We need a mobile UV-C disinfection tower for hospital cleaning teams. They want to wheel it into an empty patient room, plug it in, set a time and start it from outside. It's a mid-priced product, about 150 a year, so watch the cost but don't make it flimsy. It plugs into an ordinary 120 V, 15 A outlet and is rated at 1,000 W. At 2 m away, level with the middle of the light, I want at least 500 µW/cm² in every direction. If a lamp dies during a run, the tower has to say that the room isn't done.

One person moves it all day. It has to go through an 800 mm clear doorway with everything that sticks out, stay under 1.75 m tall and weigh no more than 45 kg. Its push handle has to take 100 N. We have ramps, so it mustn't tip on a 10 degree slope whichever way the wheels happen to point, and it has to stay put once it's parked. It gets wiped down with disinfectant between rooms and sits in its own UV, so think about what that does to every outside surface.

Safety matters most. If someone opens the door or moves in the room, the light goes off and stays off until somebody starts it again on purpose. A pulled plug or a cut wire in the door guard has to leave it off too. For service, one technician with hand tools should be able to change a lamp, and get at the electrics without unpicking the wiring. How it's made and who makes the parts is up to you.

**Design reasoning**

## How much light, and from how many lamps

The light target sets the size of everything else. A T5 amalgam lamp of 110 W gives about 37 W of UV-C. For a line source, E = P/(2π²LD) × (2α + sin 2α), with α = atan(L/2D). Eight lamps, 296 W over 1.1 m, give about 710 µW/cm² at 2 m before losses. Half of that leaves outward. The other half meets whatever stands behind the lamps, and I assume the quartz sleeve passes 92%.

| Choice | Options | Result |
|---|---|---|
| Reflector, eight lamps | polished stainless, 30% reflected | 710 × 0.65 × 0.92 = 425 µW/cm²: fails |
| | **polished aluminium, 70%** | 710 × 0.85 × 0.92 = 555 µW/cm² |
| Lamps, with aluminium | six | 416 µW/cm²: fails |
| | seven | 486 µW/cm²: fails |
| | **eight** | passes with new lamps, and pairs up on four twin ballasts |
| Drum diameter | 700 mm | 780 mm over the brake pedals: 10 mm a side in the doorway |
| | **610 mm** | 690 mm over the pedals |
| Handle | fixed | always stands before the lowest 330 mm of the lit tubes |
| | **lifts out** | can be removed for a run |
| Lamp wiring | eight leads long enough to lift the lid | loose loops over the ballasts |
| | **one docking connector** | no spare length |

The supply carries 880 W of lamps, about 100 W of ballast loss and 10 W of controls: 990 W. The four ballasts are rated at 2.1 A each, so with the controls I allow 9 A.

## A column that is also the mirror

An octagonal column puts one flat behind each lamp. A round tube would need a saddle under every clamp.

The lamps stand on an 85 mm radius. Each is held by two rubber-lined P-clamps, whose feet reach 26.5 mm to one side of the lamp's centre. On an octagon 138 mm across flats, half a flat is 28.6 mm, or 27.3 mm up to the bend. At 130 mm it would be 25.7 mm, and the foot would ride on the bend.

Strength doesn't set the 1.5 mm wall. In its most stable direction the tower tips at 36.4 × 9.81 × 0.257 / 1.56 = 59 N at the cap. That puts about 80 N·m into the column's foot and 4 MPa into its wall.

A steel shim lets the eight M6 foot bolts clamp foot, deck and doubler metal to metal. A silicone band round the shim keeps out cleaning fluid and carries no bolt load.

## A low drum, and where it tips

Ballasts, controls and steel sit in a drum 108 mm above the floor. Four 75 mm casters swivel on a 235 mm radius. With the wheels trailing inward, the nearest tipping line is 235 × 0.707 − 22 = 144 mm from the centre. I estimate the centre of mass at 330 mm up, so the slope limit is atan(144/330), about 23.5°.

All four casters have total-lock brakes. With three, a push, a pull or both would leave only two pedals on the side they point to; with four, each leaves three.

## The push on the handle

The handle's post is 20 × 2 mm square tube in a one-inch socket with 0.6 mm of play. A thumb screw draws it tight. The push acts 755 mm above the floor:

- At the socket's mouth: 100 N × 549 mm / 725 mm³ = 76 MPa.
- At the screw hole, if the screw alone resists: 100 N × 586 mm / 514 mm³ = 114 MPa, ignoring the core inside.

Both are well below the yield of 304, about 205 MPa. Behind each socket two 4 mm gussets and a flange ring carry the push out of the 1.5 mm skirt.

## A mast that lifts off in one piece

Lid, column and lamps form a mast of about 14.5 kg. With the cord pulled and the handle and six lid screws out, it lifts straight off.

Four ribs carry the column's moment out to the edge of the flange ring, on which the deck lies. Their 60 mm feet keep the connector, which hangs 56 mm down, off the bench. Their tapered ends centre the lid before two unlike guide pins meet, so it mates one way round. The dock stops 1.5 mm short, which leaves the mast's weight on the flange ring.

A lamp changes without lifting the mast: pull its plug, take out two clamp screws and move the clamps to the new lamp.

## Making sure it stays dark

The door detector has a magnetic contact and a motion sensor, each on a loop that ends in a resistor. A cut or shorted loop falls outside its voltage window. The window comparator's switch, the stop button and the off contacts of the remote receiver and Wi-Fi switch are in series. Any break drops a self-holding relay, which needs a new start. That relay feeds the coils of two contactors, whose main contacts are in series, and the controller reads their mirror contacts before each start.

Each ballast's status contact opens when a lamp fails; the cycle then ends as failed, with a buzzer and a number on the display.

## Cooling a closed drum

For 110 W from ballasts and controls and a 10 K rise, air flow is 110 / (1.2 × 1005 × 10) = 0.0091 m³/s. A 120 mm fan blows in through a washable filter. The air leaves mainly by 38 floor slots of 36 × 5 mm, 0.0066 m² in all, at about 1.4 m/s. Openings under the floor stay out of the way of wiping.

## Sheet work for 150 a year

Pressed or spun shells would need tooling for each shape. Laser cutting, rolling and bending need none, but ask for flat blanks, plain cylinders and straight bends.

| Pieces | Material | Process |
|---|---|---|
| Floor plate, gussets, flange, doubler, ribs | 304, 4 mm | laser; floor also tapped M4 |
| Deck, socket floors and pads, panel face | 304, 2 mm | laser; deck also marked |
| Skirt, deck rim, cap rim | 304, 1.5 mm | laser, rolled, butt welded |
| Cap discs, column shim | 304, 1.5 mm | laser |
| Magnet hanger | 304, 1.5 mm | laser, bent |
| Column halves | 5052-H32, 1.5 mm | laser, bent, welded, mirror polished |
| Column foot and plug | 5052-H32, 4 mm | laser |
| Handle post, bar, sockets | 304 square tube | sawn, drilled where needed |
| Post core | 304 round bar | sawn, drilled, tapped |
| Panel bezel | 6061-T6 | milled, anodised with bare threads |
| Column gasket | silicone, 2 mm | cut from sheet |
| Timer board | FR4 | etched, populated |

Lamps, clamps, casters, ballasts, contactors, connectors, fan, filters and door detector are bought.

## Leads and order of build

Eight four-core leads drop through sealing grommets into the mast plug. From the dock, two fixed looms run to the ballasts. The timer board's eight headers all differ in their number of ways, so no plug fits another's place.

1. Weld and finish pan, lid, column, cap and handle.
2. Fit casters, panel and electrics in the pan, then wire and earth them.
3. Build and test the mast on the bench.
4. Lower it onto the dock and screw down the lid.
5. Fit the handle and door detector, then test earth, stop chain and light.

## Check against the brief

- **Light, 500 µW/cm² at 2 m:** 555 by estimate with new lamps and a clean mirror; to be tested in every direction, also with the handle left in. A tenth less lamp output uses up the margin, so the maker's ageing curve must set when lamps are changed, or call for stronger ones.
- **Supply, 1,000 W at 120 V:** 990 W by estimate, but the ballasts' rated current alone makes 4 × 2.1 × 120 = 1,008 VA; to be tested. Above 1,000 W the ballasts need a lower output, and the light a new sum. The outlet's 15 A covers the 9 A.
- **Doorway, 800 mm:** met by the model, 690 mm with two opposite pedals pointing outward; open again once the casters move out.
- **Height, 1.75 m:** met, 1,580 mm over the cap's screw heads.
- **Mass, 45 kg:** met by the model, 36.4 kg, which leaves 8.6 kg for the wider footing.
- **Handle, 100 N:** the post meets a single push, at 114 of 205 MPa; fatigue at its screw hole is still to be worked out, and the socket's welds and the skirt are to be tested.
- **10° slope:** met by estimate, about 23.5°; confirm the centre of mass.
- **Staying parked:** not met, as only one of the four brakes is easy to reach after a push; the hold on the ramp is still to be tested.
- **Timed run, start from outside, lamp failure, door, motion and cut wires:** the circuits provide for each; to be tested with the controller's program, which is still to be written. One motion sensor at the door isn't shown to see behind curtains or the tower; its coverage must be mapped, and sensors added where it falls short.
- **Wiping and UV-C:** metal and silicone take most of the exposure; plastic fittings are to be tested. Still open: bleach pits the column's bare aluminium, which needs a protective finish that still reflects UV-C, and the buyer must name the disinfectants. ABS, polycarbonate and LDPE go brittle where the light reaches them, and need covers or another material.
- **Service by one technician:** met for a lamp change; lifting off the 14.5 kg mast alone is to be tested.
- **Mid-range cost:** not costed; parts and work must be priced at 150 a year before release.

Weak spots, none of which I accept. The model that follows still has them all, and they hold up release:

- A push at the cap tips the tower at 36.4 × 9.81 × 0.144 / 1.56 = 33 N in the worst direction. A light lean does that, so the casters must stand further out, beyond the drum, with fold-out legs for parking if the doorway leaves too little room. Doorway, mass and slope must then be worked out again.
- If the leading wheel stops dead under a 100 N push, 75.5 N·m meets about 76 N·m. That is no margin, so thresholds need a trial, and a warning marked by laser on the deck in front of the handle says to take them slowly. The casters' new reach must also give a margin here, including at the foot of a ramp.
- After a push by the handle, one brake pedal stands 40 mm outside the rim, but two more lie about 43 mm under the drum, awkward for a foot, and the fourth is out of reach. Two casters must stand on the handle's side, so that their new places beyond the drum bring the pedals out to the foot. On the 235 mm radius two would then lead as well, and if they stopped dead, only 36.4 × 9.81 × 0.144 = 51 N·m would meet the push's 75.5 N·m, so this has to wait for the wider footing.
- A handle left in place shades part of the room. Unless the test with it in still shows 500 µW/cm² all round, a switch in its socket must block the start until it is lifted out.

design.py (build123d, millimetres) builds the pieces and their assembly, and ends with product, the parts list, where each made piece names the folder of its shop programs. Part 1 of 3:

FILE: design.py
"""Mobile UV-C disinfection tower: eight sleeved lamps round a mirror column, on a drum with four casters."""

import math

from build123d import *


# ---- Drum. Angles run anticlockwise from +x.
HEIGHT, BASE_D = 1575, 610
FLOOR_Z, DECK_Z = 108, 230
PLATE_T, DECK_T, WALL = 4, 2, 1.5  # sheet thicknesses
RIM_H, RIM_GAP = 20, 0.8
FLANGE_W, FLANGES = 20, 4  # the ring inside the skirt's top edge, in quarters
FLOOR_TOP, DECK_UNDER = FLOOR_Z + PLATE_T, DECK_Z - DECK_T
SKIRT_R = BASE_D / 2 - WALL - RIM_GAP
SKIRT_IN, SKIRT_H = SKIRT_R - WALL, DECK_UNDER - FLOOR_Z
LID_SCREWS = [a + s for a in (71, 176, 326) for s in (-1.5, 1.5)]  # three pairs
LID_SCREW_Z = DECK_UNDER - RIM_H / 2
CLEAR = {3: 3.4, 4: 4.5, 5: 5.5, 6: 6.6}  # clearance holes
CLINCH = {4: (5.4, 7.9, 2), 6: (8.7, 11, 4)}  # self-clinching nuts: hole, body, height
STANDOFF_D = {3: 4.2, 5: 7.1}
RIVET_NUT_D, RIVET_NUT_L, RIVET_NUT_HEAD, RIVET_NUT_PROUD = 6, 10, 7.5, 0.3  # M4; its small, tapered head leaves the rim 0.5 of play
SHOULDER_D, SHOULDER_L, LID_THREAD = 5, WALL + RIM_GAP - RIVET_NUT_PROUD, 10  # the lid screw comes tight on its nut, without bending the rim
VENT_R, VENT_L, VENT_W, VENT_STEP, VENTS = 270, 36, 5, 2.4, 19  # air outlets in the floor
SOUND_AT, SOUND_STEP, SOUND_SLOTS = (43, 243), 10, 4  # like slots under the buzzer
DOUBLER_D = 150  # under the deck, where the column stands
RIBS, RIB_H, RIB_LEAD_IN, RIB_PLAY = [67.5 + 90 * k for k in range(4)], 28, 12, 0.5  # under the deck, between the leads
RIB_FOOT_H, RIB_FOOT_L = 60, 24  # each ends in a foot, which keeps leads and mast plug off the floor
RIB_R = SKIRT_IN - FLANGE_W - RIB_PLAY

# ---- Column and cap
LAMPS = 8
FACES = [k * 360 / LAMPS for k in range(LAMPS)]
COLUMN_AF = 138
COLUMN_T, COLUMN_BEND = 1.5, 1.5  # aluminium
CAP_D, STANDOFF_H = 220, 25
CAP_Z = HEIGHT - WALL - STANDOFF_H
SHIM_T, SHIM_AF, SHIM_BORE = WALL, 125, 80  # steel between foot and deck
GASKET_T, GASKET_ROOM = 2, 1  # the gasket lies round the shim, which limits its squeeze to 25%, and has room to bulge
COLUMN_Z = DECK_Z + SHIM_T
COLUMN_L = CAP_Z - COLUMN_Z
FOOT_BOLT_R = 54
PLUG_SCREW_R, PLUG_VENT = 40, 20
CAP_SCREW_R, CAP_SCREWS = 97, (45, 75, 225, 255)

# ---- Lamps
LAMP_R, LEAD_R = 85, 96
SLEEVE_D, SLEEVE_BORE, SLEEVE_Z, SLEEVE_TOP = 23, 20, 403, 1545  # stock quartz tube 20 x 23
DOME_Z = SLEEVE_TOP - SLEEVE_D / 2
CLAMP_Z, CLAMP_SCREW = (429, 1519), 21
CUSHION_D, CUSHION_W, BAND_D, BAND_W, BAND_T, BAND_SHOWS = 31, 16, 28, 12, 0.8, 6
CUSHION_BORE = 22  # free; the sleeve squeezes the liner by 23%
LAMP_BASE_L, LAMP_BASE_EDGE, SPIGOT_D, SPIGOT_L = 27, 0.5, 19.8, 35
GRIP_Z, GRIP_W, GRIP_D = [-22 + 3 * k for k in range(7)], 1.1, 22.2
TUBE_D, LAMP_CAP_D, LAMP_CAP_L, LAMP_L, TUBE_IN, CEMENT = 15, 18.5, 18, 1125, 10, 0.1  # T5 lamp
PIN_D, PIN_L, PIN_GRID = 2.35, 7, (6.35, 7.92)  # four pins as on cap G10q to IEC 60061
WELL_D, WELL_L, NOSE_D, KEY_W = 18.8, 12, 18.5, 2  # the pins stand in a keyed well, which takes the plug's nose
BEAD_D, BEAD_Z = 19.5, 4  # the plug's bead, which snaps into a groove of the well
RING_Z = 955
RETURN_WIRES, RETURN_D = (150, 210), 0.6
BOOT_D, BOOT_FLATS, BOOT_L = 16.5, 14, 30
LEAD_D, GROMMET_D, GROMMET_HOLE = 5.5, 15.5, 11
GROMMET_SQUEEZE, GROMMET_UNDER = 0.5, 2  # it is drawn free, and so much into the lead, the hole and the deck's underside
LEAD_STOP_D, LEAD_STOP_H = 13, 4  # a stop under each grommet takes a pull on the lead

# ---- Handle
SOCKETS, SOCKET_BEAD = (135, 315), 5  # a weld runs down each side
HANDLE = SOCKETS[0]
SOCKET_W, SOCKET_WALL, SOCKET_Z, SOCKET_L, HANDLE_PIN_Z, HANDLE_HOLE = 25.4, 2.4, 135, 71, 169, 6.5  # one-inch tube, which the post slides in
PAD_W, PAD_L = SOCKET_W + 3, SOCKET_L + DECK_T  # of the deck's sheet; it stands the socket off the skirt, so that the post clears the lid by 2.7
SOCKET_R = SKIRT_R + DECK_T + SOCKET_W / 2
POST_W, POST_WALL, TUBE_CORNER, HANDLE_TOP, BAR_L, BAR_PLUG_T = 20, 2, 3, 765, 196, 2
POST_L = HANDLE_TOP - POST_W - SOCKET_Z
POST_SHIFT = (SOCKET_W - POST_W) / 2 - SOCKET_WALL  # the screw draws the post against the socket's outer wall
HANDLE_SCREW_L, KNOB_D, KNOB_H, SOCKET_DRAIN = 12, 24, 14, 6
POST_CORE_D, POST_CORE_L = 25.4 * 5 / 8, 50  # five-eighths bar
GUSSET_W, GUSSET_H, GUSSET_Y = 90, SKIRT_H - 2 * PLATE_T, 11  # two behind each socket, in line with its sides and reaching over the caster

# ---- Casters
CASTERS, CASTER_R = (45, 135, 225, 315), 235
HEADING = 70
TRAILS = (HEADING, HEADING, HEADING + 180, HEADING)
BRAKED = (0, 1, 2, 3)  # pushed or pulled, one pedal stands out and two more lie 43 under the drum
WHEEL_D, WHEEL_W, HUB_D, TRAIL, AXLE_D = 75, 24, 58, 22, 8
CASTER_PLATE, CASTER_HOLES, CASTER_T, RACE_D, CROWN_Z, FORK_IN = 64, 48, 2.5, 48, 85, 15
BALL_Z, BALL_D, BALL_R = 95, 5, 18
PEDAL_X, PEDAL_Z, PEDAL_TURN, PEDAL_L, PEDAL_DROP = TRAIL, 80, 10, 88, 27  # the tread is dropped, for a toe under the drum

# ---- Back of the drum: timer panel, cord, main switch, breaker
CONTROL_Z = 170
PANEL_AT, GLAND_AT, SWITCH_AT = 90, 113, 123
BREAKER_AT, BREAKER_Z = 146, 145  # below the way of the handle screw
GLAND_D, SWITCH_D, BREAKER_D, CORD_D = 20, 22, 12, 9
SWITCH_DEEP, BREAKER_DEEP = 45, 37
BEZEL, BEZEL_CORNER, BEZEL_FRONT, BEZEL_EDGE = (132, 62), 6, 8, 0.4
RECESS, RECESS_CORNER, FACE_T = (124, 54), 4, DECK_T
OPENING, OPENING_CORNER = (104, 42), 6
FACE_SCREWS, FACE_THREAD = (113, 42), 6.5
BEZEL_SCREWS = [(a, z) for a in (-11, 11) for z in (-9, 9)]  # degrees round the drum and height
BEZEL_THREAD, BEZEL_DRILL = 7.6, 8.7
DISPLAY_X, DISPLAY, DISPLAY_SCREW, DISPLAY_DEEP = -26, (40, 19), 15.5, 14
BUTTONS, JACK, BUTTON_D, BUTTON_DEEP = [(12, 10), (12, -10), (37, 10)], (37, -10), 12, 22  # up, down, stop; interlock
JACK_D, JACK_H, JACK_DEEP, DOOR_PLUG_L = 8, 7, 13, 34  # M8 connector to IEC 61076-2-104
FACE_R = SKIRT_R + BEZEL_FRONT

# ---- Inside the drum
BALLAST_X, BALLAST, BALLAST_SCREW, BALLAST_PORT, PORT_OUT = (-210, -140, 140, 210), (60, 200, 40), 108, 15, 14
STATUS_X, STATUS, STATUS_OUT = 19, (8, 6, 6), 10  # the port of a ballast's lamps-lit contact
FAN_Y, FAN, FAN_H, FAN_HOLES = -195, 120, 25, 105  # 120 mm fan frame
GUARD_T, GUARD_R, GUARD_SLOT = 3, range(20, 57, 6), 4.5  # on top of the fan
GRILLE_R, GRILLE_W = (25, 34, 43, 52), 6
AIR_PAD_D, AIR_PAD_T, AIR_FRAME_T = 118, 6, 2
FILTER_AT, FILTER, FILTER_SCREW, FILTER_TAB = (-51, 246), (50, 44, 26), 31, 10
RAIL_Y, RAIL_L, RAIL_H, RAIL_SCREW = 152, 242, 7.5, 112  # top-hat rail 35 x 7.5 to EN 60715
RAIL_TOP = FLOOR_TOP + RAIL_H
RAIL_X = {"Inlet terminals-1": -84, "Smart switch-1": -63, "Contactor-1": -40.5, "Contactor-2": -13.5, "Ballast terminals-1": 21, "Supply-1": 51, "Receiver-1": 78}
STOP_X, MODULE_REACH, MODULE_SHOULDER, BLOCK_REACH, BLOCK_H, LOW, HIGH = 99, 43, 40, 30, 34, 12, 28
PAIRING_Y, PAIRING_D = -30, 10  # the smart switch's pairing button, pressed with a pen through the floor
ANTENNAS, ANTENNA_D = [(92, 72), (-92, 72)], 10
EARTH_STUDS, EARTH_LUGS, LUG_T, LUG_L = [(-118, 222), (0, 72)], (330, 270), 0.8, 18  # in the floor: for the cord, and for the mast
LID_EARTH_AT, STUD_FLANGE, EARTH_NUT_H = (11, -26), 2, 4.8
COLUMN_EARTH_AT, COLUMN_EARTH_L, COLUMN_EARTH_HOLE = (-11, 26), 16, 10  # a post in the column's foot reaches down through deck and doubler
BOARD_AT, BOARD, BOARD_T, BOARD_CORNER, BOARD_HOLES, BOARD_HOLE, BOARD_LIFT = (57, 235), (116, 64), 1.6, 3, (78, 48), 3.2, 14
BOARD_TOP = FLOOR_Z + BOARD_LIFT + BOARD_T
WIRE_D, FEED_D, SIGNAL_D, MULTI_D, RADIO_D = 3, 6, 2.5, 3.5, 4  # single 14 AWG, three mains cores; two or three, four and six signal cores
XH_PITCH, XH_H, XH_MATED = 2.5, 7, 9.8  # JST XH
HEADER_Y = 26.5
HEADERS = {"supply": (-4.5, -HEADER_Y, 2), "fan": (49.5, -HEADER_Y, 3), "interlock": (-50, HEADER_Y, 4), "smart": (8, -HEADER_Y, 5), "receiver": (25.5, -HEADER_Y, 6),
           "status": (22, HEADER_Y, 8), "contactor": (-22, -HEADER_Y, 9), "panel": (-20, HEADER_Y, 10)}  # x, y, ways; no two have the same number, so no plug fits another's place

# ---- The mast docks on the floor plate by one connector under the column, so that no lead has spare length
DOCK, DOCK_CORNER, DOCK_NOSE, DOCK_PLAY, DOCK_GAP = (90, 56), 5, (56, 30, 10), 0.2, 1.5  # the gap leaves the mast's weight on the flange ring
DOCK_FLANGE, DOCK_HOLES = (112, 56, 4), (101, 40)
GUIDES, GUIDE_L, GUIDE_MOUTH = [((36, -19), 8), ((-36, 19), 6)], 22, 2  # two unlike pins: it mates one way round only
MAST_PLUG_H, MAST_PLUG_SCREWS, MAST_PLUG_SEAT, MAST_STANDOFF_L = 26, [(36, 19), (-36, -19)], 8, 30
MAST_PLUG_Z = DECK_UNDER - MAST_STANDOFF_L - MAST_PLUG_H
DOCK_H = MAST_PLUG_Z - DOCK_GAP - FLOOR_TOP
MAST_ENTRY_X, MAST_ENTRY_Z, DOCK_EARTH_Z, ENTRY_DEEP = 22, 17, 10, 3
LOOM_X, LOOM_Y, LOOM_Z, LOOM_STEP = (20, 99), (-58, -137), 23, 6  # the two corners of a loom of two by two leads, from the dock to two ballasts, and its height above the floor plate
SADDLE_T, SADDLE_W, SADDLE_ARM, SADDLE_ON = 2, 6, 9, 48
SIGNAL_X = 100  # the fan's lead and the ballasts' status leads pass the rail's end here
# x, y and heading of the saddles: one on the slanting run of each loom, and two on the fan's lead
SADDLES = [(s * (LOOM_X[0] + SADDLE_ON), LOOM_Y[0] - SADDLE_ON, 90 + s * 45) for s in (-1, 1)] + [(SIGNAL_X, y, 90) for y in (-50, 30)]

# ---- On the floor behind the drum, as they lie between two rooms
WALL_PLUG_AT, WALL_PLUG_D = (70, 490), 36
DETECTOR_AT, DETECTOR, DOOR_MAGNET = (45, 420), (80, 28, 22), (40, 12, 12)
POT_X, POT_D, POT_H, POT_STUD, FRAME_PLATE_T = 27, 22, 6, 6, 1  # two holding magnets on the detector's back, and a plate for them
HANGER_AT, HANGER_THROAT, HANGER_T, HANGER_W, HANGER_LEG = (195, 455), 47, WALL, 50, 35  # for doors up to 45 thick, with 3 of gap above them
HANGER_BEND, HANGER_CORNER, MAGNET_DROP = 2, 4, 10
REMOTE_AT, REMOTE = (165, 400), (60, 34, 12)

UP, DOWN = (0, 0, 1), (0, 0, -1)
ON_BASE = (Align.CENTER, Align.CENTER, Align.MIN)
CUT = Mode.SUBTRACT


def ray(angle, r=1, z=0):
    return Vector(r * math.cos(math.radians(angle)), r * math.sin(math.radians(angle)), z)


def xy(angle, r):
    return ray(angle, r).X, ray(angle, r).Y


def grid(w, h, at=(0, 0)):
    return [(at[0] + i * w / 2, at[1] + j * h / 2) for i in (-1, 1) for j in (-1, 1)]


def around(angle, r, z):
    """Upright, with x pointing away from the column."""
    return Rot(0, 0, angle) * Pos(r, 0, z)


def facing(angle, r, z):
    """On a wall: z points outward, y up."""
    return Plane(ray(angle, r, z), x_dir=ray(angle + 90), z_dir=ray(angle))


def inside_seat(half_width):
    """The radius at which a flat face of that half width bears on the inside of the skirt."""
    return math.sqrt(SKIRT_IN**2 - half_width**2)


CASTER_BOLTS = [tuple((around(a, CASTER_R, 0) * Pos(x, y)).position)[:2] for a in CASTERS for x, y in grid(CASTER_HOLES, CASTER_HOLES)]
FOOT_BOLTS = [xy(a, FOOT_BOLT_R) for a in FACES]
PLUG_SCREWS = [xy(a, PLUG_SCREW_R) for a in (90, 210, 330)]
BALLAST_SCREWS = [(x, s * BALLAST_SCREW) for x in BALLAST_X for s in (-1, 1)]
FILTER_SCREWS = [(FILTER_AT[0] + s * FILTER_SCREW, FILTER_AT[1]) for s in (-1, 1)]
RAIL_SCREWS = [(s * RAIL_SCREW, RAIL_Y) for s in (-1, 1)]
FAN_SCREWS = grid(FAN_HOLES, FAN_HOLES, (0, FAN_Y))
DOCK_SCREWS, SADDLE_SCREWS = grid(*DOCK_HOLES), [(x, y) for x, y, heading in SADDLES]
FLOOR_THREADS = BALLAST_SCREWS + FILTER_SCREWS + RAIL_SCREWS + FAN_SCREWS + DOCK_SCREWS + SADDLE_SCREWS  # tapped M4
BOARD_POSTS = grid(*BOARD_HOLES, BOARD_AT)
# Round holes in skirt and rim: angle, height above the floor, diameter
SKIRT_HOLES = ([(a, LID_SCREW_Z, RIVET_NUT_D) for a in LID_SCREWS] + [(PANEL_AT + a, CONTROL_Z + z, CLEAR[4]) for a, z in BEZEL_SCREWS]
               + [(GLAND_AT, CONTROL_Z, GLAND_D + 0.4), (SWITCH_AT, CONTROL_Z, SWITCH_D + 0.4), (BREAKER_AT, BREAKER_Z, BREAKER_D + 0.4)])
RIM_HOLES = [(a, LID_SCREW_Z, SHOULDER_D + 0.6) for a in LID_SCREWS]
OPENING_ANGLE = 2 * math.degrees(math.asin(OPENING[0] / 2 / SKIRT_R))


# ---- Features that several pieces use

def rod(d, z0, z1, mode=Mode.ADD, at=(0, 0)):
    with Locations((*at, z0)):
        Cylinder(d / 2, z1 - z0, align=ON_BASE, mode=mode)


def block(w, h, z0, z1, mode=Mode.ADD, at=(0, 0)):
    with Locations((*at, z0)):
        Box(w, h, z1 - z0, align=ON_BASE, mode=mode)


def holes(points, d):
    with Locations(*points):
        Circle(d / 2, mode=CUT)


def outline(points, plane=Plane.XZ):
    with BuildSketch(plane) as sketch:
        with BuildLine():
            Polyline(*points, close=True)
        make_face()
    return sketch.sketch


def hexagon(af, z):
    with BuildSketch(Plane.XY.offset(z)) as sketch:
        RegularPolygon(af / 2, 6, major_radius=False, rotation=30)
    return sketch.sketch


def octagon(af, corner, mode=Mode.ADD):
    """One flat faces each lamp."""
    with BuildSketch(mode=Mode.PRIVATE) as sketch:
        RegularPolygon(af / 2, LAMPS, major_radius=False, rotation=180 / LAMPS)
        fillet(sketch.vertices(), corner)
    add(sketch.sketch, mode=mode)


def grille(at, radii, width, spoke):
    """Rings of slots between four spokes."""
    for r in radii:
        web = math.degrees((width + spoke) / 2 / r)
        for quarter in (0, 90, 180, 270):
            with BuildLine(mode=Mode.PRIVATE) as centre:
                CenterArc(at, r, quarter + web, 90 - 2 * web)
            SlotArc(centre.edges()[0], width, mode=CUT)


def rolled_band(r, z, h, cut_outs):
    with BuildPart() as band:
        rod(2 * r, 0, h)
        rod(2 * (r - WALL), 0, h, CUT)
        for angle, level, d in cut_outs:
            with Locations(facing(angle, r, level - z)):
                Cylinder(d / 2, 4 * WALL, mode=CUT)
    return band.part


def square_tube(w, wall, length, drilled=()):
    """drilled: the angle of each wall that has a hole at the height of the handle screw."""
    with BuildPart() as tube:
        with BuildSketch():
            RectangleRounded(w, w, TUBE_CORNER)
            RectangleRounded(w - 2 * wall, w - 2 * wall, TUBE_CORNER - wall, mode=CUT)
        extrude(amount=length)
        for angle in drilled:
            with Locations(facing(angle, w / 2, HANDLE_PIN_Z - SOCKET_Z)):
                Cylinder(HANDLE_HOLE / 2, w, mode=CUT)
    return tube.part


# ---- Drum

def make_floor_plate():
    with BuildPart() as part:
        with BuildSketch():
            Circle(SKIRT_IN)
            holes(CASTER_BOLTS, CLEAR[6])
            holes(FLOOR_THREADS, 4)
            holes(BOARD_POSTS, STANDOFF_D[3])
            holes(ANTENNAS, ANTENNA_D + 0.6)
            holes(EARTH_STUDS, 5)
            holes([(RAIL_X["Smart switch-1"], RAIL_Y + PAIRING_Y)], PAIRING_D)
            for side in (0, 180):
                with PolarLocations(VENT_R, VENTS, side - VENT_STEP * (VENTS - 1) / 2, VENT_STEP * VENTS):
                    SlotOverall(VENT_L, VENT_W, mode=CUT)
            with Locations(SOUND_AT), GridLocations(SOUND_STEP, 1, SOUND_SLOTS, 1):
                SlotOverall(VENT_L, VENT_W, rotation=90, mode=CUT)
            grille((0, FAN_Y), GRILLE_R, GRILLE_W, 4)  # the fan's finger guard
        extrude(amount=PLATE_T)
    return part.part


def make_skirt():
    with BuildPart() as part:
        add(rolled_band(SKIRT_R, FLOOR_Z, SKIRT_H, SKIRT_HOLES))
        with BuildSketch(Plane.XZ.rotated((0, 0, PANEL_AT - OPENING_ANGLE / 2))):
            with Locations((SKIRT_R, CONTROL_Z - FLOOR_Z)):
                Rectangle(4 * WALL, OPENING[1])
        revolve(axis=Axis.Z, revolution_arc=OPENING_ANGLE, mode=CUT)
    return part.part


def make_skirt_flange():
    """A quarter of the ring that keeps the skirt round under the handle's push, and on which the deck lies."""
    with BuildPart() as part:
        with BuildSketch(Plane.XZ.rotated((0, 0, -180 / FLANGES))):
            with Locations((SKIRT_IN, 0)):
                Rectangle(FLANGE_W, PLATE_T, align=(Align.MAX, Align.MIN))
        revolve(axis=Axis.Z, revolution_arc=360 / FLANGES)
    return part.part


def make_gusset():
    """Carries the handle's push from the skirt into flange and floor. Its corners clear the welds there."""
    with BuildPart() as part:
        extrude(outline([(-GUSSET_W, 0), (-6, 0), (0, 6), (0, GUSSET_H - 3), (-3, GUSSET_H), (4 - FLANGE_W, GUSSET_H), (-GUSSET_W / 2, GUSSET_H / 3),
                         (-GUSSET_W, 6)], Plane.XY), PLATE_T, dir=UP)
    return part.part


def make_socket():
    """The cross hole takes a tow pin while the socket is empty. The handle screw goes through the outer wall"""
    return square_tube(SOCKET_W, SOCKET_WALL, SOCKET_L, (0, 90, 270))


def make_socket_pad():
    with BuildPart() as part:
        with BuildSketch():
            RectangleRounded(PAD_W, PAD_L, TUBE_CORNER)
        extrude(amount=DECK_T)
    return part.part


def make_socket_weld():
    """The bead from socket to skirt over the pad's edge, which is left undressed. x points away from the skirt, y away from the socket."""
    with BuildPart() as part:
        with BuildSketch():
            Circle(SOCKET_BEAD)
            Rectangle(2 * SOCKET_BEAD, 2 * SOCKET_BEAD, align=(Align.CENTER, Align.MIN), mode=Mode.INTERSECT)
            Rectangle(2 * DECK_T, PAD_W - SOCKET_W, mode=CUT)
            holes([(-SKIRT_R, -SOCKET_W / 2)], 2 * SKIRT_R)
        extrude(amount=SOCKET_L / 2 - 1, both=True)
    return part.part


def make_socket_floor():
    """The post stands on it, which brings the holes in line; water runs out through the middle."""
    with BuildPart() as part:
        with BuildSketch():
            RectangleRounded(SOCKET_W, SOCKET_W, TUBE_CORNER)
            Circle(SOCKET_DRAIN / 2, mode=CUT)
        extrude(amount=DECK_T)
    return part.part


def make_deck():
    """The warning about thresholds, marked by laser in front of the handle, is left out."""
    with BuildPart() as part:
        with BuildSketch():
            Circle(BASE_D / 2)
            holes(FOOT_BOLTS, CLEAR[6])
            holes([COLUMN_EARTH_AT], COLUMN_EARTH_HOLE)
            with PolarLocations(LEAD_R, LAMPS):
                Circle(GROMMET_HOLE / 2, mode=CUT)
        extrude(amount=DECK_T)
    return part.part


def make_deck_doubler():
    with BuildPart() as part:
        with BuildSketch():
            Circle(DOUBLER_D / 2)
            holes(FOOT_BOLTS, CLEAR[6])
            holes([COLUMN_EARTH_AT], COLUMN_EARTH_HOLE)
            holes(MAST_PLUG_SCREWS, STANDOFF_D[5])
        extrude(amount=PLATE_T)
    return part.part


def make_deck_rib():
    """Carries the column out to the drum's wall. The lifted mast stands on its foot, whose taper centres the lid in the flange ring before the dock's pins meet."""
    step, toe = DOUBLER_D / 2 + PLATE_T, RIB_R - RIB_LEAD_IN
    heel = toe - RIB_FOOT_L
    with BuildPart() as part:
        extrude(outline([(0, -PLATE_T), (0, -RIB_H), (heel - RIB_LEAD_IN, -RIB_H), (heel, -RIB_FOOT_H), (toe, -RIB_FOOT_H), (RIB_R, 2 * RIB_LEAD_IN - RIB_FOOT_H), (RIB_R, 0),
                         (step + PLATE_T, 0), (step, -PLATE_T)], Plane.XY), PLATE_T, dir=UP)
    return part.part


def make_deck_rim():
    return rolled_band(BASE_D / 2, DECK_UNDER - RIM_H, RIM_H, RIM_HOLES)


# ---- Column and cap

def make_column_half():
    """Three whole flats and two half ones: the seams lie behind two lamps. Bare polished aluminium mirrors 70% of UV-C, stainless under 30%."""
    with BuildPart() as part:
        with BuildSketch():
            octagon(COLUMN_AF, COLUMN_BEND + COLUMN_T)
            octagon(COLUMN_AF - 2 * COLUMN_T, COLUMN_BEND, CUT)
            Rectangle(2 * COLUMN_AF, COLUMN_AF, align=(Align.CENTER, Align.MAX), mode=CUT)
        extrude(amount=COLUMN_L)
        for angle in FACES[1:5]:
            for z in CLAMP_Z:
                with Locations(facing(angle, COLUMN_AF / 2, z - COLUMN_Z)):
                    rod(CLINCH[4][0], -2 * COLUMN_T, COLUMN_T, CUT, (-CLAMP_SCREW, 0))
    return part.part


def column_end(screws, posts=()):
    """The halves are drawn tight round foot and plug before their seams are welded."""
    with BuildPart() as plate:
        with BuildSketch():
            octagon(COLUMN_AF - 2 * COLUMN_T - 0.2, 2)
            Circle(PLUG_VENT / 2, mode=CUT)
            holes(screws, CLINCH[6][0])
            for at in posts:
                holes([at], STANDOFF_D[5])
        extrude(amount=PLATE_T)
    return plate.part


def make_column_foot():
    return column_end(FOOT_BOLTS, [COLUMN_EARTH_AT])


def make_column_plug():
    return column_end(PLUG_SCREWS)


def make_column_shim():
    """The foot bolts clamp foot, shim, deck and doubler metal to metal."""
    with BuildPart() as part:
        with BuildSketch():
            octagon(SHIM_AF, COLUMN_BEND)
            Circle(SHIM_BORE / 2, mode=CUT)
            holes(FOOT_BOLTS, CLEAR[6])
        extrude(amount=SHIM_T)
    return part.part


def make_column_gasket():
    """Keeps cleaning fluid from the bolt holes, and shows as a dark line at the column's foot. It carries no load."""
    with BuildPart() as part:
        with BuildSketch():
            octagon(COLUMN_AF, COLUMN_BEND + COLUMN_T)
            octagon(SHIM_AF + 2 * GASKET_ROOM, COLUMN_BEND, CUT)
        extrude(amount=GASKET_T)
    return part.part


def make_cap_floor():
    with BuildPart() as part:
        with BuildSketch():
            Circle(CAP_D / 2 - WALL - RIM_GAP)
            holes(PLUG_SCREWS, CLEAR[6])
            holes([xy(a, CAP_SCREW_R) for a in CAP_SCREWS], STANDOFF_D[5])
        extrude(amount=WALL)
    return part.part


def make_cap_top():
    with BuildPart() as part:
        with BuildSketch():
            Circle(CAP_D / 2)
            holes([xy(a, CAP_SCREW_R) for a in CAP_SCREWS], CLEAR[5])
        extrude(amount=WALL)
    return part.part


def make_cap_rim():
    return rolled_band(CAP_D / 2, CAP_Z, STANDOFF_H, [])


# ---- Handle

def make_handle_post():
    """Both walls are drilled, so that it goes in either way round."""
    return square_tube(POST_W, POST_WALL, POST_L, (0, 180))


def make_post_core():
    """Welded into the post's lower end and tapped right through for the handle screw."""
    with BuildPart() as part:
        rod(POST_CORE_D, 0, POST_CORE_L)
        with Locations(facing(0, 0, HANDLE_PIN_Z - SOCKET_Z)):
            Cylinder(3, POST_W, mode=CUT)
    return part.part


def make_handle_bar():
    return square_tube(POST_W, POST_WALL, BAR_L)


def make_bar_plug():
    """Its three ribs are 1 wider than the bore, and are drawn as they lie bent in it."""
    bore = POST_W - 2 * POST_WALL
    with BuildPart() as part:
        with BuildSketch():
            RectangleRounded(POST_W, POST_W, TUBE_CORNER)
        extrude(amount=BAR_PLUG_T)
        chamfer(part.edges().group_by(Axis.Z)[-1], 0.8)
        with BuildSketch():
            Rectangle(bore - 3, bore - 3)
        extrude(amount=-12)
        with BuildSketch(*[Plane.XY.offset(z) for z in (-4, -7, -10)]):
            RectangleRounded(bore + 0.06, bore + 0.06, TUBE_CORNER - POST_WALL)
        extrude(amount=0.8)
        block(bore - 6, bore - 6, -12, 0, CUT)
    return part.part


def make_handle_screw():
    with BuildPart() as part:
        rod(KNOB_D, KNOB_H - 6, KNOB_H)
        chamfer(part.edges().group_by(Axis.Z)[-1], 1)
        for angle in range(0, 360, 20):
            rod(2, 0, KNOB_H, CUT, xy(angle, KNOB_D / 2 + 0.3))
        rod(KNOB_D / 2, 0, KNOB_H - 6)
        rod(6, -HANDLE_SCREW_L, 0)
        chamfer(part.edges().group_by(Axis.Z)[0], 0.6)
    return part.part


# ---- Lamps. Each is bought as one unit, with tube and quartz sleeve cemented to one ceramic base. The heights of all its parts but the ring count from the sleeve's mouth.
# Its amalgam holds the mercury pressure, and so the output, at the heat that the closed sleeve brings.
# To change one, pull its plug, take out the two clamp screws and move the clamps to the new lamp.

def make_sleeve():
    with BuildPart() as part:
        for d, mode in ((SLEEVE_D, Mode.ADD), (SLEEVE_BORE, CUT)):
            with BuildSketch(Plane.XZ) as half:
                Rectangle(d / 2, DOME_Z - SLEEVE_Z + d / 2, align=Align.MIN)
                fillet(half.vertices().group_by(Axis.Y)[-1].sort_by(Axis.X)[-1], d / 2 - 0.01)
            revolve(axis=Axis.Z, mode=mode)
    return part.part


def make_lamp_tube():
    start, end = SPIGOT_L - TUBE_IN, LAMP_L - LAMP_CAP_L + TUBE_IN
    with BuildPart() as part:
        rod(TUBE_D, start, end)
        rod(TUBE_D - 2, start, end, CUT)
    return part.part


def make_lamp_base():
    body, spigot, well, edge, floor = SLEEVE_D / 2, SPIGOT_D / 2, WELL_D / 2, LAMP_BASE_EDGE, WELL_L - LAMP_BASE_L
    with BuildPart() as part:
        revolve(outline([(0, floor), (well, floor), (well, edge - LAMP_BASE_L), (well + edge, -LAMP_BASE_L), (body - edge, -LAMP_BASE_L), (body, edge - LAMP_BASE_L),
                         (body, 0), (spigot, 0), (spigot, SPIGOT_L - edge), (spigot - edge, SPIGOT_L), (0, SPIGOT_L)]), Axis.Z)
        with BuildSketch(Plane.XZ):
            with Locations(*[(GRIP_D / 2, z) for z in GRIP_Z]):
                Rectangle(3, GRIP_W, align=(Align.MIN, Align.CENTER))
        revolve(axis=Axis.Z, mode=CUT)
        rod(BEAD_D + 0.1, BEAD_Z - LAMP_BASE_L - 1, BEAD_Z - LAMP_BASE_L + 1, CUT)
        rod(TUBE_D + CEMENT, SPIGOT_L - TUBE_IN, SPIGOT_L, CUT)
        block(KEY_W, KEY_W, floor - PIN_L - 2, floor, at=(well - 0.4, 0))
        for at in grid(*PIN_GRID):
            rod(PIN_D, floor - PIN_L, floor, at=at)
    return part.part


def make_lamp_cap():
    """It floats in the sleeve, so that the tube can grow when hot."""
    with BuildPart() as part:
        rod(LAMP_CAP_D, LAMP_L - LAMP_CAP_L, LAMP_L)
        chamfer(part.edges().filter_by(GeomType.CIRCLE), LAMP_BASE_EDGE)
        rod(TUBE_D + CEMENT, LAMP_L - LAMP_CAP_L, LAMP_L - LAMP_CAP_L + TUBE_IN, CUT)
    return part.part


def make_lamp_ring():
    """Centres the lamp in its sleeve, and holds the return wires on the glass."""
    with BuildPart() as part:
        with BuildSketch():
            Circle(SLEEVE_BORE / 2 - 0.3)
            Circle(TUBE_D / 2, mode=CUT)
            holes([xy(a, TUBE_D / 2 + RETURN_D) for a in RETURN_WIRES], RETURN_D)
        extrude(amount=1, both=True)
    return part.part


def make_lamp_wire():
    with BuildPart() as part:
        rod(RETURN_D, SPIGOT_L, LAMP_L - LAMP_CAP_L)
    return part.part


def make_lamp_plug():
    """Moulded four-pin socket for G10q pins, with a flange and two flats to grip."""
    nose, flange = NOSE_D / 2, -LAMP_BASE_L
    end, bead, tip = flange - BOOT_L, flange + BEAD_Z, flange + WELL_L - 0.2
    with BuildPart() as part:
        revolve(outline([(0, end), (BOOT_D / 2 - 1.2, end), (BOOT_D / 2 - 0.3, end + 1), (BOOT_D / 2, flange - 6), (SLEEVE_D / 2, flange - 4), (SLEEVE_D / 2, flange), (nose, flange),
                         (nose, bead - 1), (BEAD_D / 2, bead - 0.5), (nose, bead + 1), (nose, tip - 0.8), (nose - 0.5, tip), (0, tip)]), Axis.Z)
        for side in (-1, 1):
            block(4, BOOT_D, end, flange - 7, CUT, (side * (BOOT_FLATS / 2 + 2), 0))
        block(2 * KEY_W, KEY_W + 0.3, flange + 2, tip, CUT, (nose + 0.5, 0))
        for at in grid(*PIN_GRID):
            rod(PIN_D - 0.03, tip - PIN_L - 1, tip, CUT, at)
    return part.part


def make_clamp_band():
    """The strip of a P-clamp: a loop round the sleeve, and both ends flat on the column."""
    face, t = COLUMN_AF / 2 - LAMP_R, BAND_T
    with BuildPart() as part:
        with BuildSketch():
            Circle(BAND_D / 2)
            with BuildLine():
                Polyline((face, -CLAMP_SCREW - 5.5), (face, -11), (-BAND_D / 2, 0), (0, 0), xy(225, BAND_D / 2), (face + 2 * t + 1, -12.5), (face + 2 * t, -15),
                         (face + 2 * t, -CLAMP_SCREW - 5.5), close=True)
            make_face()
            Circle(BAND_D / 2 - t, mode=CUT)
        extrude(amount=BAND_W / 2, both=True)
        chamfer(part.edges().filter_by(Axis.X).group_by(Axis.Y)[0], 3)
        with Locations((face, -CLAMP_SCREW, 0)):
            Cylinder(CLEAR[4] / 2, 6 * t, rotation=(0, 90, 0), mode=CUT)
    return part.part


def make_clamp_cushion():
    """The rubber liner, whose two lips fold over the band's edges."""
    with BuildPart() as part:
        with BuildSketch(Plane.XZ) as section:
            with Locations((CUSHION_BORE / 2, 0)):
                Rectangle((CUSHION_D - CUSHION_BORE) / 2, CUSHION_W, align=(Align.MIN, Align.CENTER))
            fillet(section.vertices().group_by(Axis.X)[-1], 1.5)
            with Locations((BAND_D / 2 - BAND_T, 0)):
                Rectangle(4, BAND_SHOWS, align=(Align.MIN, Align.CENTER), mode=CUT)
        revolve(axis=Axis.Z)
        add(make_clamp_band(), mode=CUT)
    return part.part


def make_grommet():
    bore, neck, lip, under = LEAD_D / 2 - GROMMET_SQUEEZE, GROMMET_HOLE / 2 + GROMMET_SQUEEZE, GROMMET_D / 2, GROMMET_SQUEEZE - DECK_T
    with BuildPart() as part:
        revolve(outline([(bore, 2), (lip - 1.5, 2), (lip, 1), (lip, 0), (neck, 0), (neck, under), (neck + 0.15, under), (neck + 0.15, -DECK_T - 1),
                         (neck - 0.7, -DECK_T - GROMMET_UNDER), (bore, -DECK_T - GROMMET_UNDER)]), Axis.Z)
    return part.part


# ---- Casters. The swivel is the z axis, the wheel trails toward +x and turns about y.

def make_caster_plate():
    with BuildPart() as part:
        with BuildSketch(Plane.XY.offset(FLOOR_Z)):
            RectangleRounded(CASTER_PLATE, CASTER_PLATE, 7)
            holes(grid(CASTER_HOLES, CASTER_HOLES), CLEAR[6])
        extrude(amount=-CASTER_T)
        race = BALL_Z + BALL_D / 2
        revolve(outline([(0, FLOOR_Z - 1), (RACE_D / 2, FLOOR_Z - 1), (RACE_D / 2, race + 2), (RACE_D / 2 - 2, race), (6, race), (6, CROWN_Z - 0.1),
                         (15, CROWN_Z - 0.1), (15, CROWN_Z - 3), (7, CROWN_Z - 5), (0, CROWN_Z - 5)]), Axis.Z)  # upper race, kingpin and retainer
    return part.part


def make_caster_balls():
    with BuildPart() as part:
        rod(2 * BALL_R + 3, -0.4, 0.4)
        rod(2 * BALL_R - 3, -0.4, 0.4, CUT)
        with PolarLocations(BALL_R, 14):
            Sphere(BALL_D / 2)
    return part.part


def make_caster_fork():
    wide, top, axle = FORK_IN + CASTER_T, CROWN_Z + CASTER_T, WHEEL_D / 2
    with BuildPart() as part:
        with BuildSketch(Plane.XZ) as leg:
            with BuildLine():
                Polyline((-16, top), (-16, 74), (TRAIL - 8, axle - 11), (TRAIL + 12, axle - 11), (TRAIL + 12, top), close=True)
            make_face()
            fillet(leg.vertices().group_by(Axis.Y)[0], 9)
            holes([(PEDAL_X, PEDAL_Z)], 4.1)
        extrude(amount=wide, both=True)
        block(4 * WHEEL_D, 2 * FORK_IN, 0, CROWN_Z, CUT)
        rod(RACE_D, CROWN_Z, BALL_Z + BALL_D / 2 - 0.5)  # the cup of the ball race
        rod(RACE_D - 4, BALL_Z - BALL_D / 2, FLOOR_Z, CUT)
        rod(12.1, CROWN_Z, FLOOR_Z, CUT)
        with Locations(Plane.XZ.location * Pos(TRAIL, axle)):  # axle bolt, spacers and nut
            rod(AXLE_D, -wide - 7, wide)
            for side in (-1, 1):
                rod(11, *sorted((side * WHEEL_W / 2, side * FORK_IN)))
        for side in (-1, 1):
            with BuildSketch(Plane.XZ.offset(side * wide)):
                with Locations((TRAIL, axle)):
                    RegularPolygon(6.5, 6, major_radius=False)
            extrude(amount=side * 5)
    return part.part


def make_caster_hub():
    half = WHEEL_W / 2
    side = [(11, half), (15, half), (17, half - 6), (HUB_D / 2 - 5, half - 6), (HUB_D / 2 - 3, half), (HUB_D / 2, half)]
    with BuildPart() as part:
        revolve(outline([(9.5, half - 7), (11, half - 7), *side, *[(r, -z) for r, z in side[::-1]], (11, 7 - half), (9.5, 7 - half)]), Axis.Z)
        add(make_ring(HUB_D - 1, HUB_D + 4, 6).moved(Pos(0, 0, -3)))  # the tread is moulded over this rib
    return part.part


def make_caster_tyre():
    with BuildPart() as part:
        rod(WHEEL_D, -WHEEL_W / 2, WHEEL_W / 2)
        fillet(part.edges().filter_by(GeomType.CIRCLE), 3)
        rod(HUB_D, -WHEEL_W, WHEEL_W, CUT)
        rod(HUB_D + 4, -3, 3, CUT)
    return part.part


def make_ring(bore, d, h):
    with BuildPart() as part:
        rod(d, 0, h)
        rod(bore, 0, h, CUT)
    return part.part


def make_brake_pedal():
    """Built about its pivot. Down, the shoe meets the tread and the pawl the kingpin's retainer; up, the heel meets the fork. The retainer's teeth are left out"""
    shoe = Vector(TRAIL - PEDAL_X, WHEEL_D / 2 - PEDAL_Z) + ray(60, WHEEL_D / 2 + 3)
    shoe = shoe.rotate(Axis.Z, PEDAL_TURN)
    pawl = Vector(12 - PEDAL_X, CROWN_Z - 3.8 - PEDAL_Z).rotate(Axis.Z, PEDAL_TURN)
    heel = CROWN_Z - PEDAL_Z
    with BuildPart() as part:
        with BuildSketch(Plane.XZ):
            with BuildLine():
                Polyline((0, -2), (14, -1), (shoe.X - 2, shoe.Y), (shoe.X + 2, shoe.Y), (26, -3), (37, -5), (55, -PEDAL_DROP - 4), (PEDAL_L, -PEDAL_DROP - 3), (PEDAL_L, -PEDAL_DROP),
                         (58, -PEDAL_DROP), (41, 0), (26, 3), (14, 3), (11, heel), (7, heel), (5, 2), (0, 2), (pawl.X, pawl.Y), (pawl.X, pawl.Y - 2.5), close=True)
            make_face()
            Circle(4)
            with Locations((shoe.X, shoe.Y)):
                Circle(3)
            with Locations(*[(PEDAL_L - back, -PEDAL_DROP) for back in (4, 10, 16)]):
                Circle(1)
        extrude(amount=FORK_IN - 0.2, both=True)
        Cylinder(2, 2 * (FORK_IN + CASTER_T), rotation=(90, 0, 0))
    return part.part


# ---- Timer panel and the fittings in the skirt. z points out of the drum.

def make_panel_bezel():
    """Anodised with its threads left bare: their screws carry the earth from the skirt to the panel face"""
    floor = BEZEL_FRONT - FACE_T
    with BuildPart() as part:
        with BuildSketch(Plane.XY.offset(BEZEL_FRONT)):
            RectangleRounded(*BEZEL, BEZEL_CORNER)
        extrude(amount=-2 * BEZEL_FRONT)
        chamfer(part.edges().group_by(Axis.Z)[-1], BEZEL_EDGE)
        with BuildSketch(Plane.XY.offset(floor)):
            RectangleRounded(*RECESS, RECESS_CORNER)
        extrude(amount=FACE_T, mode=CUT)
        with BuildSketch():
            RectangleRounded(*OPENING, OPENING_CORNER)
        extrude(amount=BEZEL_FRONT, both=True, mode=CUT)
        with Locations((0, 0, -SKIRT_R)):  # the back lies on the skirt
            Cylinder(SKIRT_R, 2 * BEZEL[1], rotation=(90, 0, 0), mode=CUT)
        for at in grid(*FACE_SCREWS):
            rod(3, -BEZEL_FRONT, floor, CUT, at)
        for angle, y in BEZEL_SCREWS:
            with Locations(bezel_hole(angle, y)):
                rod(4, -1, BEZEL_THREAD, CUT)
                rod(3.3, 0, BEZEL_DRILL, CUT)
    return part.part


def bezel_hole(angle, y):
    return Pos(0, y, -SKIRT_R) * Rot(0, angle, 0) * Pos(0, 0, SKIRT_R)


def make_panel_face():
    with BuildPart() as part:
        with BuildSketch():
            RectangleRounded(RECESS[0] - 0.6, RECESS[1] - 0.6, RECESS_CORNER)
            holes(grid(*FACE_SCREWS) + [(DISPLAY_X, s * DISPLAY_SCREW) for s in (-1, 1)], CLEAR[3])
            holes(BUTTONS, BUTTON_D + 0.3)
            holes([JACK], JACK_D + 0.3)
            with Locations((DISPLAY_X, 0)):
                RectangleRounded(DISPLAY[0] + 0.6, DISPLAY[1] + 0.6, 1, mode=CUT)
        extrude(amount=FACE_T)
    return part.part


def make_display():
    with BuildPart() as part:
        with BuildSketch():
            RectangleRounded(*DISPLAY, 1)
        extrude(amount=FACE_T)
        block(DISPLAY[0] + 4, DISPLAY[1] + 3, -DISPLAY_DEEP + FACE_T, 0)
        block(9, 2 * DISPLAY_SCREW + 8, -6, 0)
        for side in (-1, 1):
            rod(3, -6, 0, CUT, (0, side * DISPLAY_SCREW))
        with BuildSketch(Plane.XY.offset(FACE_T)):  # four digits of seven bars
            with GridLocations(9.5, 1, 4, 1):
                Rectangle(6, 12)
                with Locations((0, 2.75), (0, -2.75)):
                    Rectangle(4, 4.5, mode=CUT)
        extrude(amount=-0.3, mode=CUT)
    return part.part


def make_button():
    with BuildPart() as part:
        revolve(outline([(0, -BUTTON_DEEP), (5, -BUTTON_DEEP), (5, -12), (BUTTON_D / 2, -12), (BUTTON_D / 2, 0), (7.5, 0), (7.5, 1), (6.5, 2), (4.5, 2), (4.5, 3.5), (0, 4)]), Axis.Z)
    return part.part


def make_jack():
    """It has no bridging contact: the interlock is open until the door detector's plug is screwed in."""
    with BuildPart() as part:
        extrude(hexagon(12, 0), 3)
        rod(10.5, 3, JACK_H)
        rod(JACK_D, -8, 0)
        rod(6.5, -JACK_DEEP, -8)
        rod(JACK_D, 1, JACK_H, CUT)
    return part.part


def make_door_plug():
    """z = 0 is the shoulder of its coupling screw."""
    with BuildPart() as part:
        revolve(outline([(0, 1.5 - JACK_H), (JACK_D / 2, 1.5 - JACK_H), (JACK_D / 2, 0), (5, 0), (5, 8), (4.3, 8), (4.3, 9), (4.8, 9), (4.8, 22), (3, DOOR_PLUG_L), (0, DOOR_PLUG_L)]), Axis.Z)
    return part.part


def small_case(size, corner):
    with BuildPart() as case:
        with BuildSketch():
            RectangleRounded(*size[:2], corner)
        extrude(amount=size[2])
        fillet(case.edges().group_by(Axis.Z)[-1], corner / 3)
    return case.part


def make_door_detector():
    """In use it clings to the head of the steel door frame, facing the room. Its door contact lies midway between the holding magnets."""
    with BuildPart() as part:
        add(small_case(DETECTOR, 6))
        with Locations((DETECTOR[0] / 4, 0, DETECTOR[2] - 2)):
            Sphere(9)  # the motion sensor's lens
        for side in (-1, 1):
            rod(4, 0, POT_STUD + 2, CUT, (side * POT_X, 0))
    return part.part


def make_holding_magnet():
    """Its steel pot keeps the field from the door contact. Two bear 30 N along the frame; detector and hanging lead weigh 1 N."""
    with BuildPart() as part:
        rod(POT_D, 0, POT_H)
        chamfer(part.edges(), 0.5)
        rod(4, POT_H, POT_H + POT_STUD)
    return part.part


def make_frame_plate():
    """A door frame of wood or aluminium gets one, which stays there."""
    with BuildPart() as part:
        with BuildSketch():
            RectangleRounded(*DETECTOR[:2], 6)
        extrude(amount=FRAME_PLATE_T)
    return part.part


def make_magnet_hanger():
    """Hooks over the top of the door, in the gap under the frame, and holds the door magnet 5.5 below the detector."""
    with BuildPart() as part:
        with BuildSketch(Plane.XZ) as section:
            Rectangle(HANGER_THROAT + 2 * HANGER_T, HANGER_LEG, align=(Align.CENTER, Align.MIN))
            with Locations((0, HANGER_T)):
                Rectangle(HANGER_THROAT, HANGER_LEG, align=(Align.CENTER, Align.MIN), mode=CUT)
            fillet(section.vertices().group_by(Axis.Y)[1], HANGER_BEND)
            fillet(section.vertices().group_by(Axis.Y)[0], HANGER_BEND + HANGER_T)
        extrude(amount=HANGER_W / 2, both=True)
        fillet(part.edges().filter_by(Axis.X).group_by(Axis.Z)[-1], HANGER_CORNER)
    return part.part


def make_remote():
    with BuildPart() as part:
        add(small_case(REMOTE, 12))
        for x in (-2, 14):  # on and off
            rod(12, REMOTE[2], REMOTE[2] + 1, at=(x, 0))
    return part.part


def make_gland():
    with BuildPart() as part:
        rod(GLAND_D, -10, 0)
        extrude(hexagon(27, 0), 5)
        rod(GLAND_D, 5, 9)
        extrude(hexagon(25, 9), 11)
        revolve(outline([(0, 20), (12.4, 20), (11.5, 24), (9, 27), (7, 28), (0, 28)]), Axis.Z)
        rod(CORD_D, -10, 28, CUT)
    return part.part

def make_main_switch():
    with BuildPart() as part:
        rod(25, 3, 8)
        fillet(part.edges().group_by(Axis.Z)[-1], 4)
        revolve(outline([(0, 4 - SWITCH_DEEP), (10.5, 4 - SWITCH_DEEP), (10.5, -14), (SWITCH_D / 2, -14), (SWITCH_D / 2, 0), (16, 0), (16, 2), (14.5, 3.5), (0, 3.5)]), Axis.Z)
        for at in grid(10, 10):
            block(4.8, 3, -SWITCH_DEEP, 4 - SWITCH_DEEP, at=at)
    return part.part


def make_breaker():
    """z = 0 is the shoulder that bears on the inside of the skirt."""
    with BuildPart() as part:
        block(14, 30, 5 - BREAKER_DEEP, 0)
        rod(BREAKER_D, 0, 9)
        rod(7, 9, 14)
        for side in (-1, 1):
            block(6.3, 3, -BREAKER_DEEP, 5 - BREAKER_DEEP, at=(0, side * 5))
    return part.part


def make_wall_plug():
    """NEMA 5-15P: blades 12.7 apart, earth pin 11.9 below them."""
    with BuildPart() as part:
        revolve(outline([(0, 0), (9, 0), (15, 14), (WALL_PLUG_D / 2, 18), (WALL_PLUG_D / 2, 56), (WALL_PLUG_D / 2 - 2, 58), (0, 58)]), Axis.Z)
        for side in (-1, 1):
            block(6.3, 1.5, 58, 74, at=(-3.2, side * 6.35))
        rod(4.8, 58, 78, at=(8.7, 0))
    return part.part


# ---- Electrics on the floor plate

def make_ballast():
    w, length, h = BALLAST
    with BuildPart() as part:
        block(w, length, 0, h)
        fillet(part.edges().filter_by(Axis.Y).group_by(Axis.Z)[-1], 3)
        with BuildSketch():
            RectangleRounded(w, 2 * BALLAST_SCREW + 14, 4)
            holes([(0, -BALLAST_SCREW), (0, BALLAST_SCREW)], CLEAR[4])
        extrude(amount=WALL)
        for at in BALLAST_PORTS:
            with Locations(at):
                block(16, 10, -8, 0, CUT)
                block(3, 2, -8, 0, CUT, (0, 6))
                block(3, 2, -8, -4, CUT, (0, 7))  # the latch's pocket
        with Locations(STATUS_PORT):
            block(*STATUS[:2], -STATUS[2], 0, CUT)
            block(2, 2, -STATUS[2], 0, CUT, (0, STATUS[1] / 2))  # keyway
    return part.part


# Two lamp outlets at one end, the mains inlet and the status contact at the other
*BALLAST_PORTS, STATUS_PORT = [Plane((x, side * BALLAST[1] / 2, BALLAST[2] / 2), x_dir=(-side, 0, 0), z_dir=(0, side, 0)).location
                               for x, side in ((-BALLAST_PORT, -1), (BALLAST_PORT, -1), (0, 1), (STATUS_X, 1))]


def make_ballast_plug():
    with BuildPart() as part:
        block(19, 13, 0, PORT_OUT)
        chamfer(part.edges().group_by(Axis.Z)[-1], 2)
        block(15.6, 9.6, -7.5, 0)
        block(5, 3, 0, 9, CUT, (0, 6.3))
        extrude(outline([(5.8, 9), (4.8, 9), (4.8, 11), (6.8, 11), (6.8, -4.3), (7.6, -4.3), (6.8, -7.5), (5.8, -7.5)], Plane.YZ), 1.3, both=True)  # the latch, which is also the key
    return part.part


def make_status_plug():
    w, h, deep = STATUS
    with BuildPart() as part:
        block(w + 2, h + 2, 0, STATUS_OUT)
        chamfer(part.edges().group_by(Axis.Z)[-1], 1.5)
        block(w + 0.04, h - 0.1, 0.5 - deep, 0)
        block(1.6, 1.6, 0.5 - deep, 0, at=(0, h / 2))  # key
    return part.part


def mast_entry(x, y):
    """A wire's way into the mast plug, at x, y on one of its sides. z points outward."""
    way = (0, math.copysign(1, y), 0) if abs(y) == DOCK[1] / 2 else (math.copysign(1, x), 0, 0)
    return Plane((x, y, MAST_ENTRY_Z), z_dir=way).location


# The eight lamp leads in the order of the lamps, and the earth wires of lid and column
LEAD_ENTRIES = [mast_entry(s * x, s * y) for s in (1, -1) for x, y in ((DOCK[0] / 2, 0), *[(k * MAST_ENTRY_X, DOCK[1] / 2) for k in (1, 0, -1)])]
EARTH_ENTRIES = [mast_entry(x, math.copysign(DOCK[1] / 2, y)) for x, y in (LID_EARTH_AT, COLUMN_EARTH_AT)]


def make_mast_plug():
    """z = 0 is the mating face. Each entry grips its wire. The pins, which stand in the well, are left out"""
    w, h, deep = DOCK_NOSE
    with BuildPart() as part:
        with BuildSketch():
            RectangleRounded(*DOCK, DOCK_CORNER)
        extrude(amount=MAST_PLUG_H)
        with BuildSketch():
            RectangleRounded(w + DOCK_PLAY, h + DOCK_PLAY, DOCK_CORNER)
        extrude(amount=deep, mode=CUT)
        for at, d in GUIDES:
            rod(d + DOCK_PLAY, 0, MAST_PLUG_H, CUT, at)
            with Locations(at):
                Cone(d / 2 + GUIDE_MOUTH, d / 2, GUIDE_MOUTH, align=ON_BASE, mode=CUT)
        for at in MAST_PLUG_SCREWS:
            rod(CLEAR[5], 0, MAST_PLUG_H, CUT, at)
            rod(10, 0, MAST_PLUG_SEAT, CUT, at)
        for entries, d in ((LEAD_ENTRIES, LEAD_D), (EARTH_ENTRIES, WIRE_D)):
            with Locations(*entries):
                rod(d + 0.4, -ENTRY_DEEP, 0, CUT)
    return part.part


def make_dock():
    """Its socket contacts lie sunk in the nose, out of a finger's reach; the earth contact makes first and breaks last. Nose and pins float by 1.5, and are drawn fixed"""
    with BuildPart() as part:
        with BuildSketch():
            RectangleRounded(*DOCK_FLANGE[:2], DOCK_CORNER)
            holes(DOCK_SCREWS, CLEAR[4])
        extrude(amount=DOCK_FLANGE[2])
        with BuildSketch():
            RectangleRounded(*DOCK, DOCK_CORNER)
        extrude(amount=DOCK_H)
        with BuildSketch(Plane.XY.offset(DOCK_H)):
            RectangleRounded(*DOCK_NOSE[:2], DOCK_CORNER)
        extrude(amount=DOCK_NOSE[2])
        chamfer(part.edges().group_by(Axis.Z)[-1], 1)
        for at, d in GUIDES:
            rod(d, DOCK_H, DOCK_H + GUIDE_L - d, at=at)
            with Locations((*at, DOCK_H + GUIDE_L - d)):
                Cone(d / 2, 1, d, align=ON_BASE)
        for side in (-1, 1):  # each loom's clamp
            block(2 * LOOM_STEP, 2 * ENTRY_DEEP, LOOM_Z - LOOM_STEP, LOOM_Z + LOOM_STEP, CUT, (side * LOOM_X[0], -DOCK[1] / 2))
        with Locations(facing(90, DOCK[1] / 2, DOCK_EARTH_Z)):
            rod(WIRE_D + 0.4, -ENTRY_DEEP, 0, CUT)
    return part.part


def make_saddle():
    """The leads run along x. The gate that snaps shut over them is drawn as one with the loop"""
    outside = 2 * (LOOM_STEP + SADDLE_T)
    with BuildPart() as part:
        block(2 * SADDLE_ARM + SADDLE_W, outside, 0, SADDLE_T)
        rod(CLEAR[4], 0, SADDLE_T, CUT)
        with BuildSketch(Plane.YZ.offset(SADDLE_ARM)) as loop:
            Rectangle(outside, LOOM_Z + outside / 2, align=(Align.CENTER, Align.MIN))
            fillet(loop.vertices().group_by(Axis.Y)[-1], 2 * SADDLE_T)
            with Locations((0, LOOM_Z)):
                RectangleRounded(2 * LOOM_STEP, 2 * LOOM_STEP, SADDLE_T, mode=CUT)
        extrude(amount=SADDLE_W / 2, both=True)
    return part.part


def make_fan_guard():
    with BuildPart() as part:
        with BuildSketch():
            RectangleRounded(FAN, FAN, 7)
            holes(grid(FAN_HOLES, FAN_HOLES), CLEAR[4])
            grille((0, 0), GUARD_R, GUARD_SLOT, 3)
        extrude(amount=GUARD_T)
    return part.part


def make_fan():
    with BuildPart() as part:
        with BuildSketch():
            RectangleRounded(FAN, FAN, 7)
            Circle(FAN / 2 - 2, mode=CUT)
            holes(grid(FAN_HOLES, FAN_HOLES), CLEAR[4])
        extrude(amount=FAN_H)
        rod(42, 2, FAN_H)
        block(FAN - 2, 5, FAN_H - 2.5, FAN_H)
        block(5, FAN - 2, FAN_H - 2.5, FAN_H)
        with Locations(*[around(k * 360 / 7, 36, 12) * Rot(35, 0, 0) for k in range(7)]):
            Box(38, 22, 1.2)
    return part.part


def make_air_frame():
    """Holds the pad against the floor's underside, on the ends of the fan's screws."""
    deep = AIR_PAD_T + AIR_FRAME_T
    with BuildPart() as part:
        with BuildSketch():
            RectangleRounded(FAN + 4, FAN + 4, 7)
            holes(grid(FAN_HOLES, FAN_HOLES), CLEAR[4])
        extrude(amount=AIR_FRAME_T)
        rod(AIR_PAD_D + 2 * AIR_FRAME_T, 0, deep)
        rod(AIR_PAD_D, 0, deep, CUT)
        for angle in (0, 60, 120):
            with Locations(Rot(0, 0, angle)):
                block(AIR_PAD_D + 1, 3, AIR_PAD_T, deep)
    return part.part


def make_air_pad():
    with BuildPart() as part:
        rod(AIR_PAD_D - 0.4, 0, AIR_PAD_T)
    return part.part


def make_filter():
    w, length, h = FILTER
    with BuildPart() as part:
        block(w, length, 0, h)
        fillet(part.edges().filter_by(Axis.Z), 4)
        with BuildSketch():
            RectangleRounded(2 * FILTER_SCREW + 10, 16, 4)
            holes([(-FILTER_SCREW, 0), (FILTER_SCREW, 0)], CLEAR[4])
        extrude(amount=WALL)
    return part.part


def make_filter_terminals():
    """The insulator over the can's edge: line tabs on top, load terminals in front."""
    w, length, h = FILTER
    with BuildPart() as part:
        block(w - 8, 4, 8, h + 4, at=(0, -length / 2 - 2))
        block(w - 8, length / 2, h, h + 4, at=(0, -length / 4))
        for side in (-1, 1):
            block(6.3, 3, h + 4, h + FILTER_TAB, at=(side * 10, -8))
    return part.part


def make_rail():
    half = [(13.5, 0), (13.5, RAIL_H - 1), (17.5, RAIL_H - 1), (17.5, RAIL_H), (12.5, RAIL_H), (12.5, 1)]
    with BuildPart() as part:
        extrude(outline(half + [(-y, z) for y, z in half[::-1]], Plane.YZ), RAIL_L / 2, both=True)
        for side in (-1, 1):
            rod(CLEAR[4], 0, 1, CUT, (side * RAIL_SCREW, 0))
    return part.part


def make_rail_module(width, reach=MODULE_REACH, shoulder=MODULE_SHOULDER, nose=58, entries=(), top_entries=()):
    """A device that clips on the top-hat rail; z = 0 is the rail's top. entries: x, side, height and size of each wire entry."""
    half = [(17.5, 0), (17.5, -1), (15.5, -1), (15.5, -4), (reach, -4), (reach, shoulder)] + ([(22.5, shoulder), (22.5, nose)] if nose else [])
    with BuildPart() as part:
        extrude(outline(half + [(-y, z) for y, z in half[::-1]], Plane.YZ), width / 2, both=True)
        for x, side, z, d in entries:
            with Locations((x, side * reach, z)):
                Cylinder(d / 2 + 0.3, 6, rotation=(90, 0, 0), mode=CUT)
            rod(5, shoulder - 3, shoulder, CUT, (x, side * (reach - 4)))  # well of the terminal screw
        for x, y, d in top_entries:
            rod(d + 0.6, shoulder - 3, shoulder, CUT, (x, y))
    return part.part
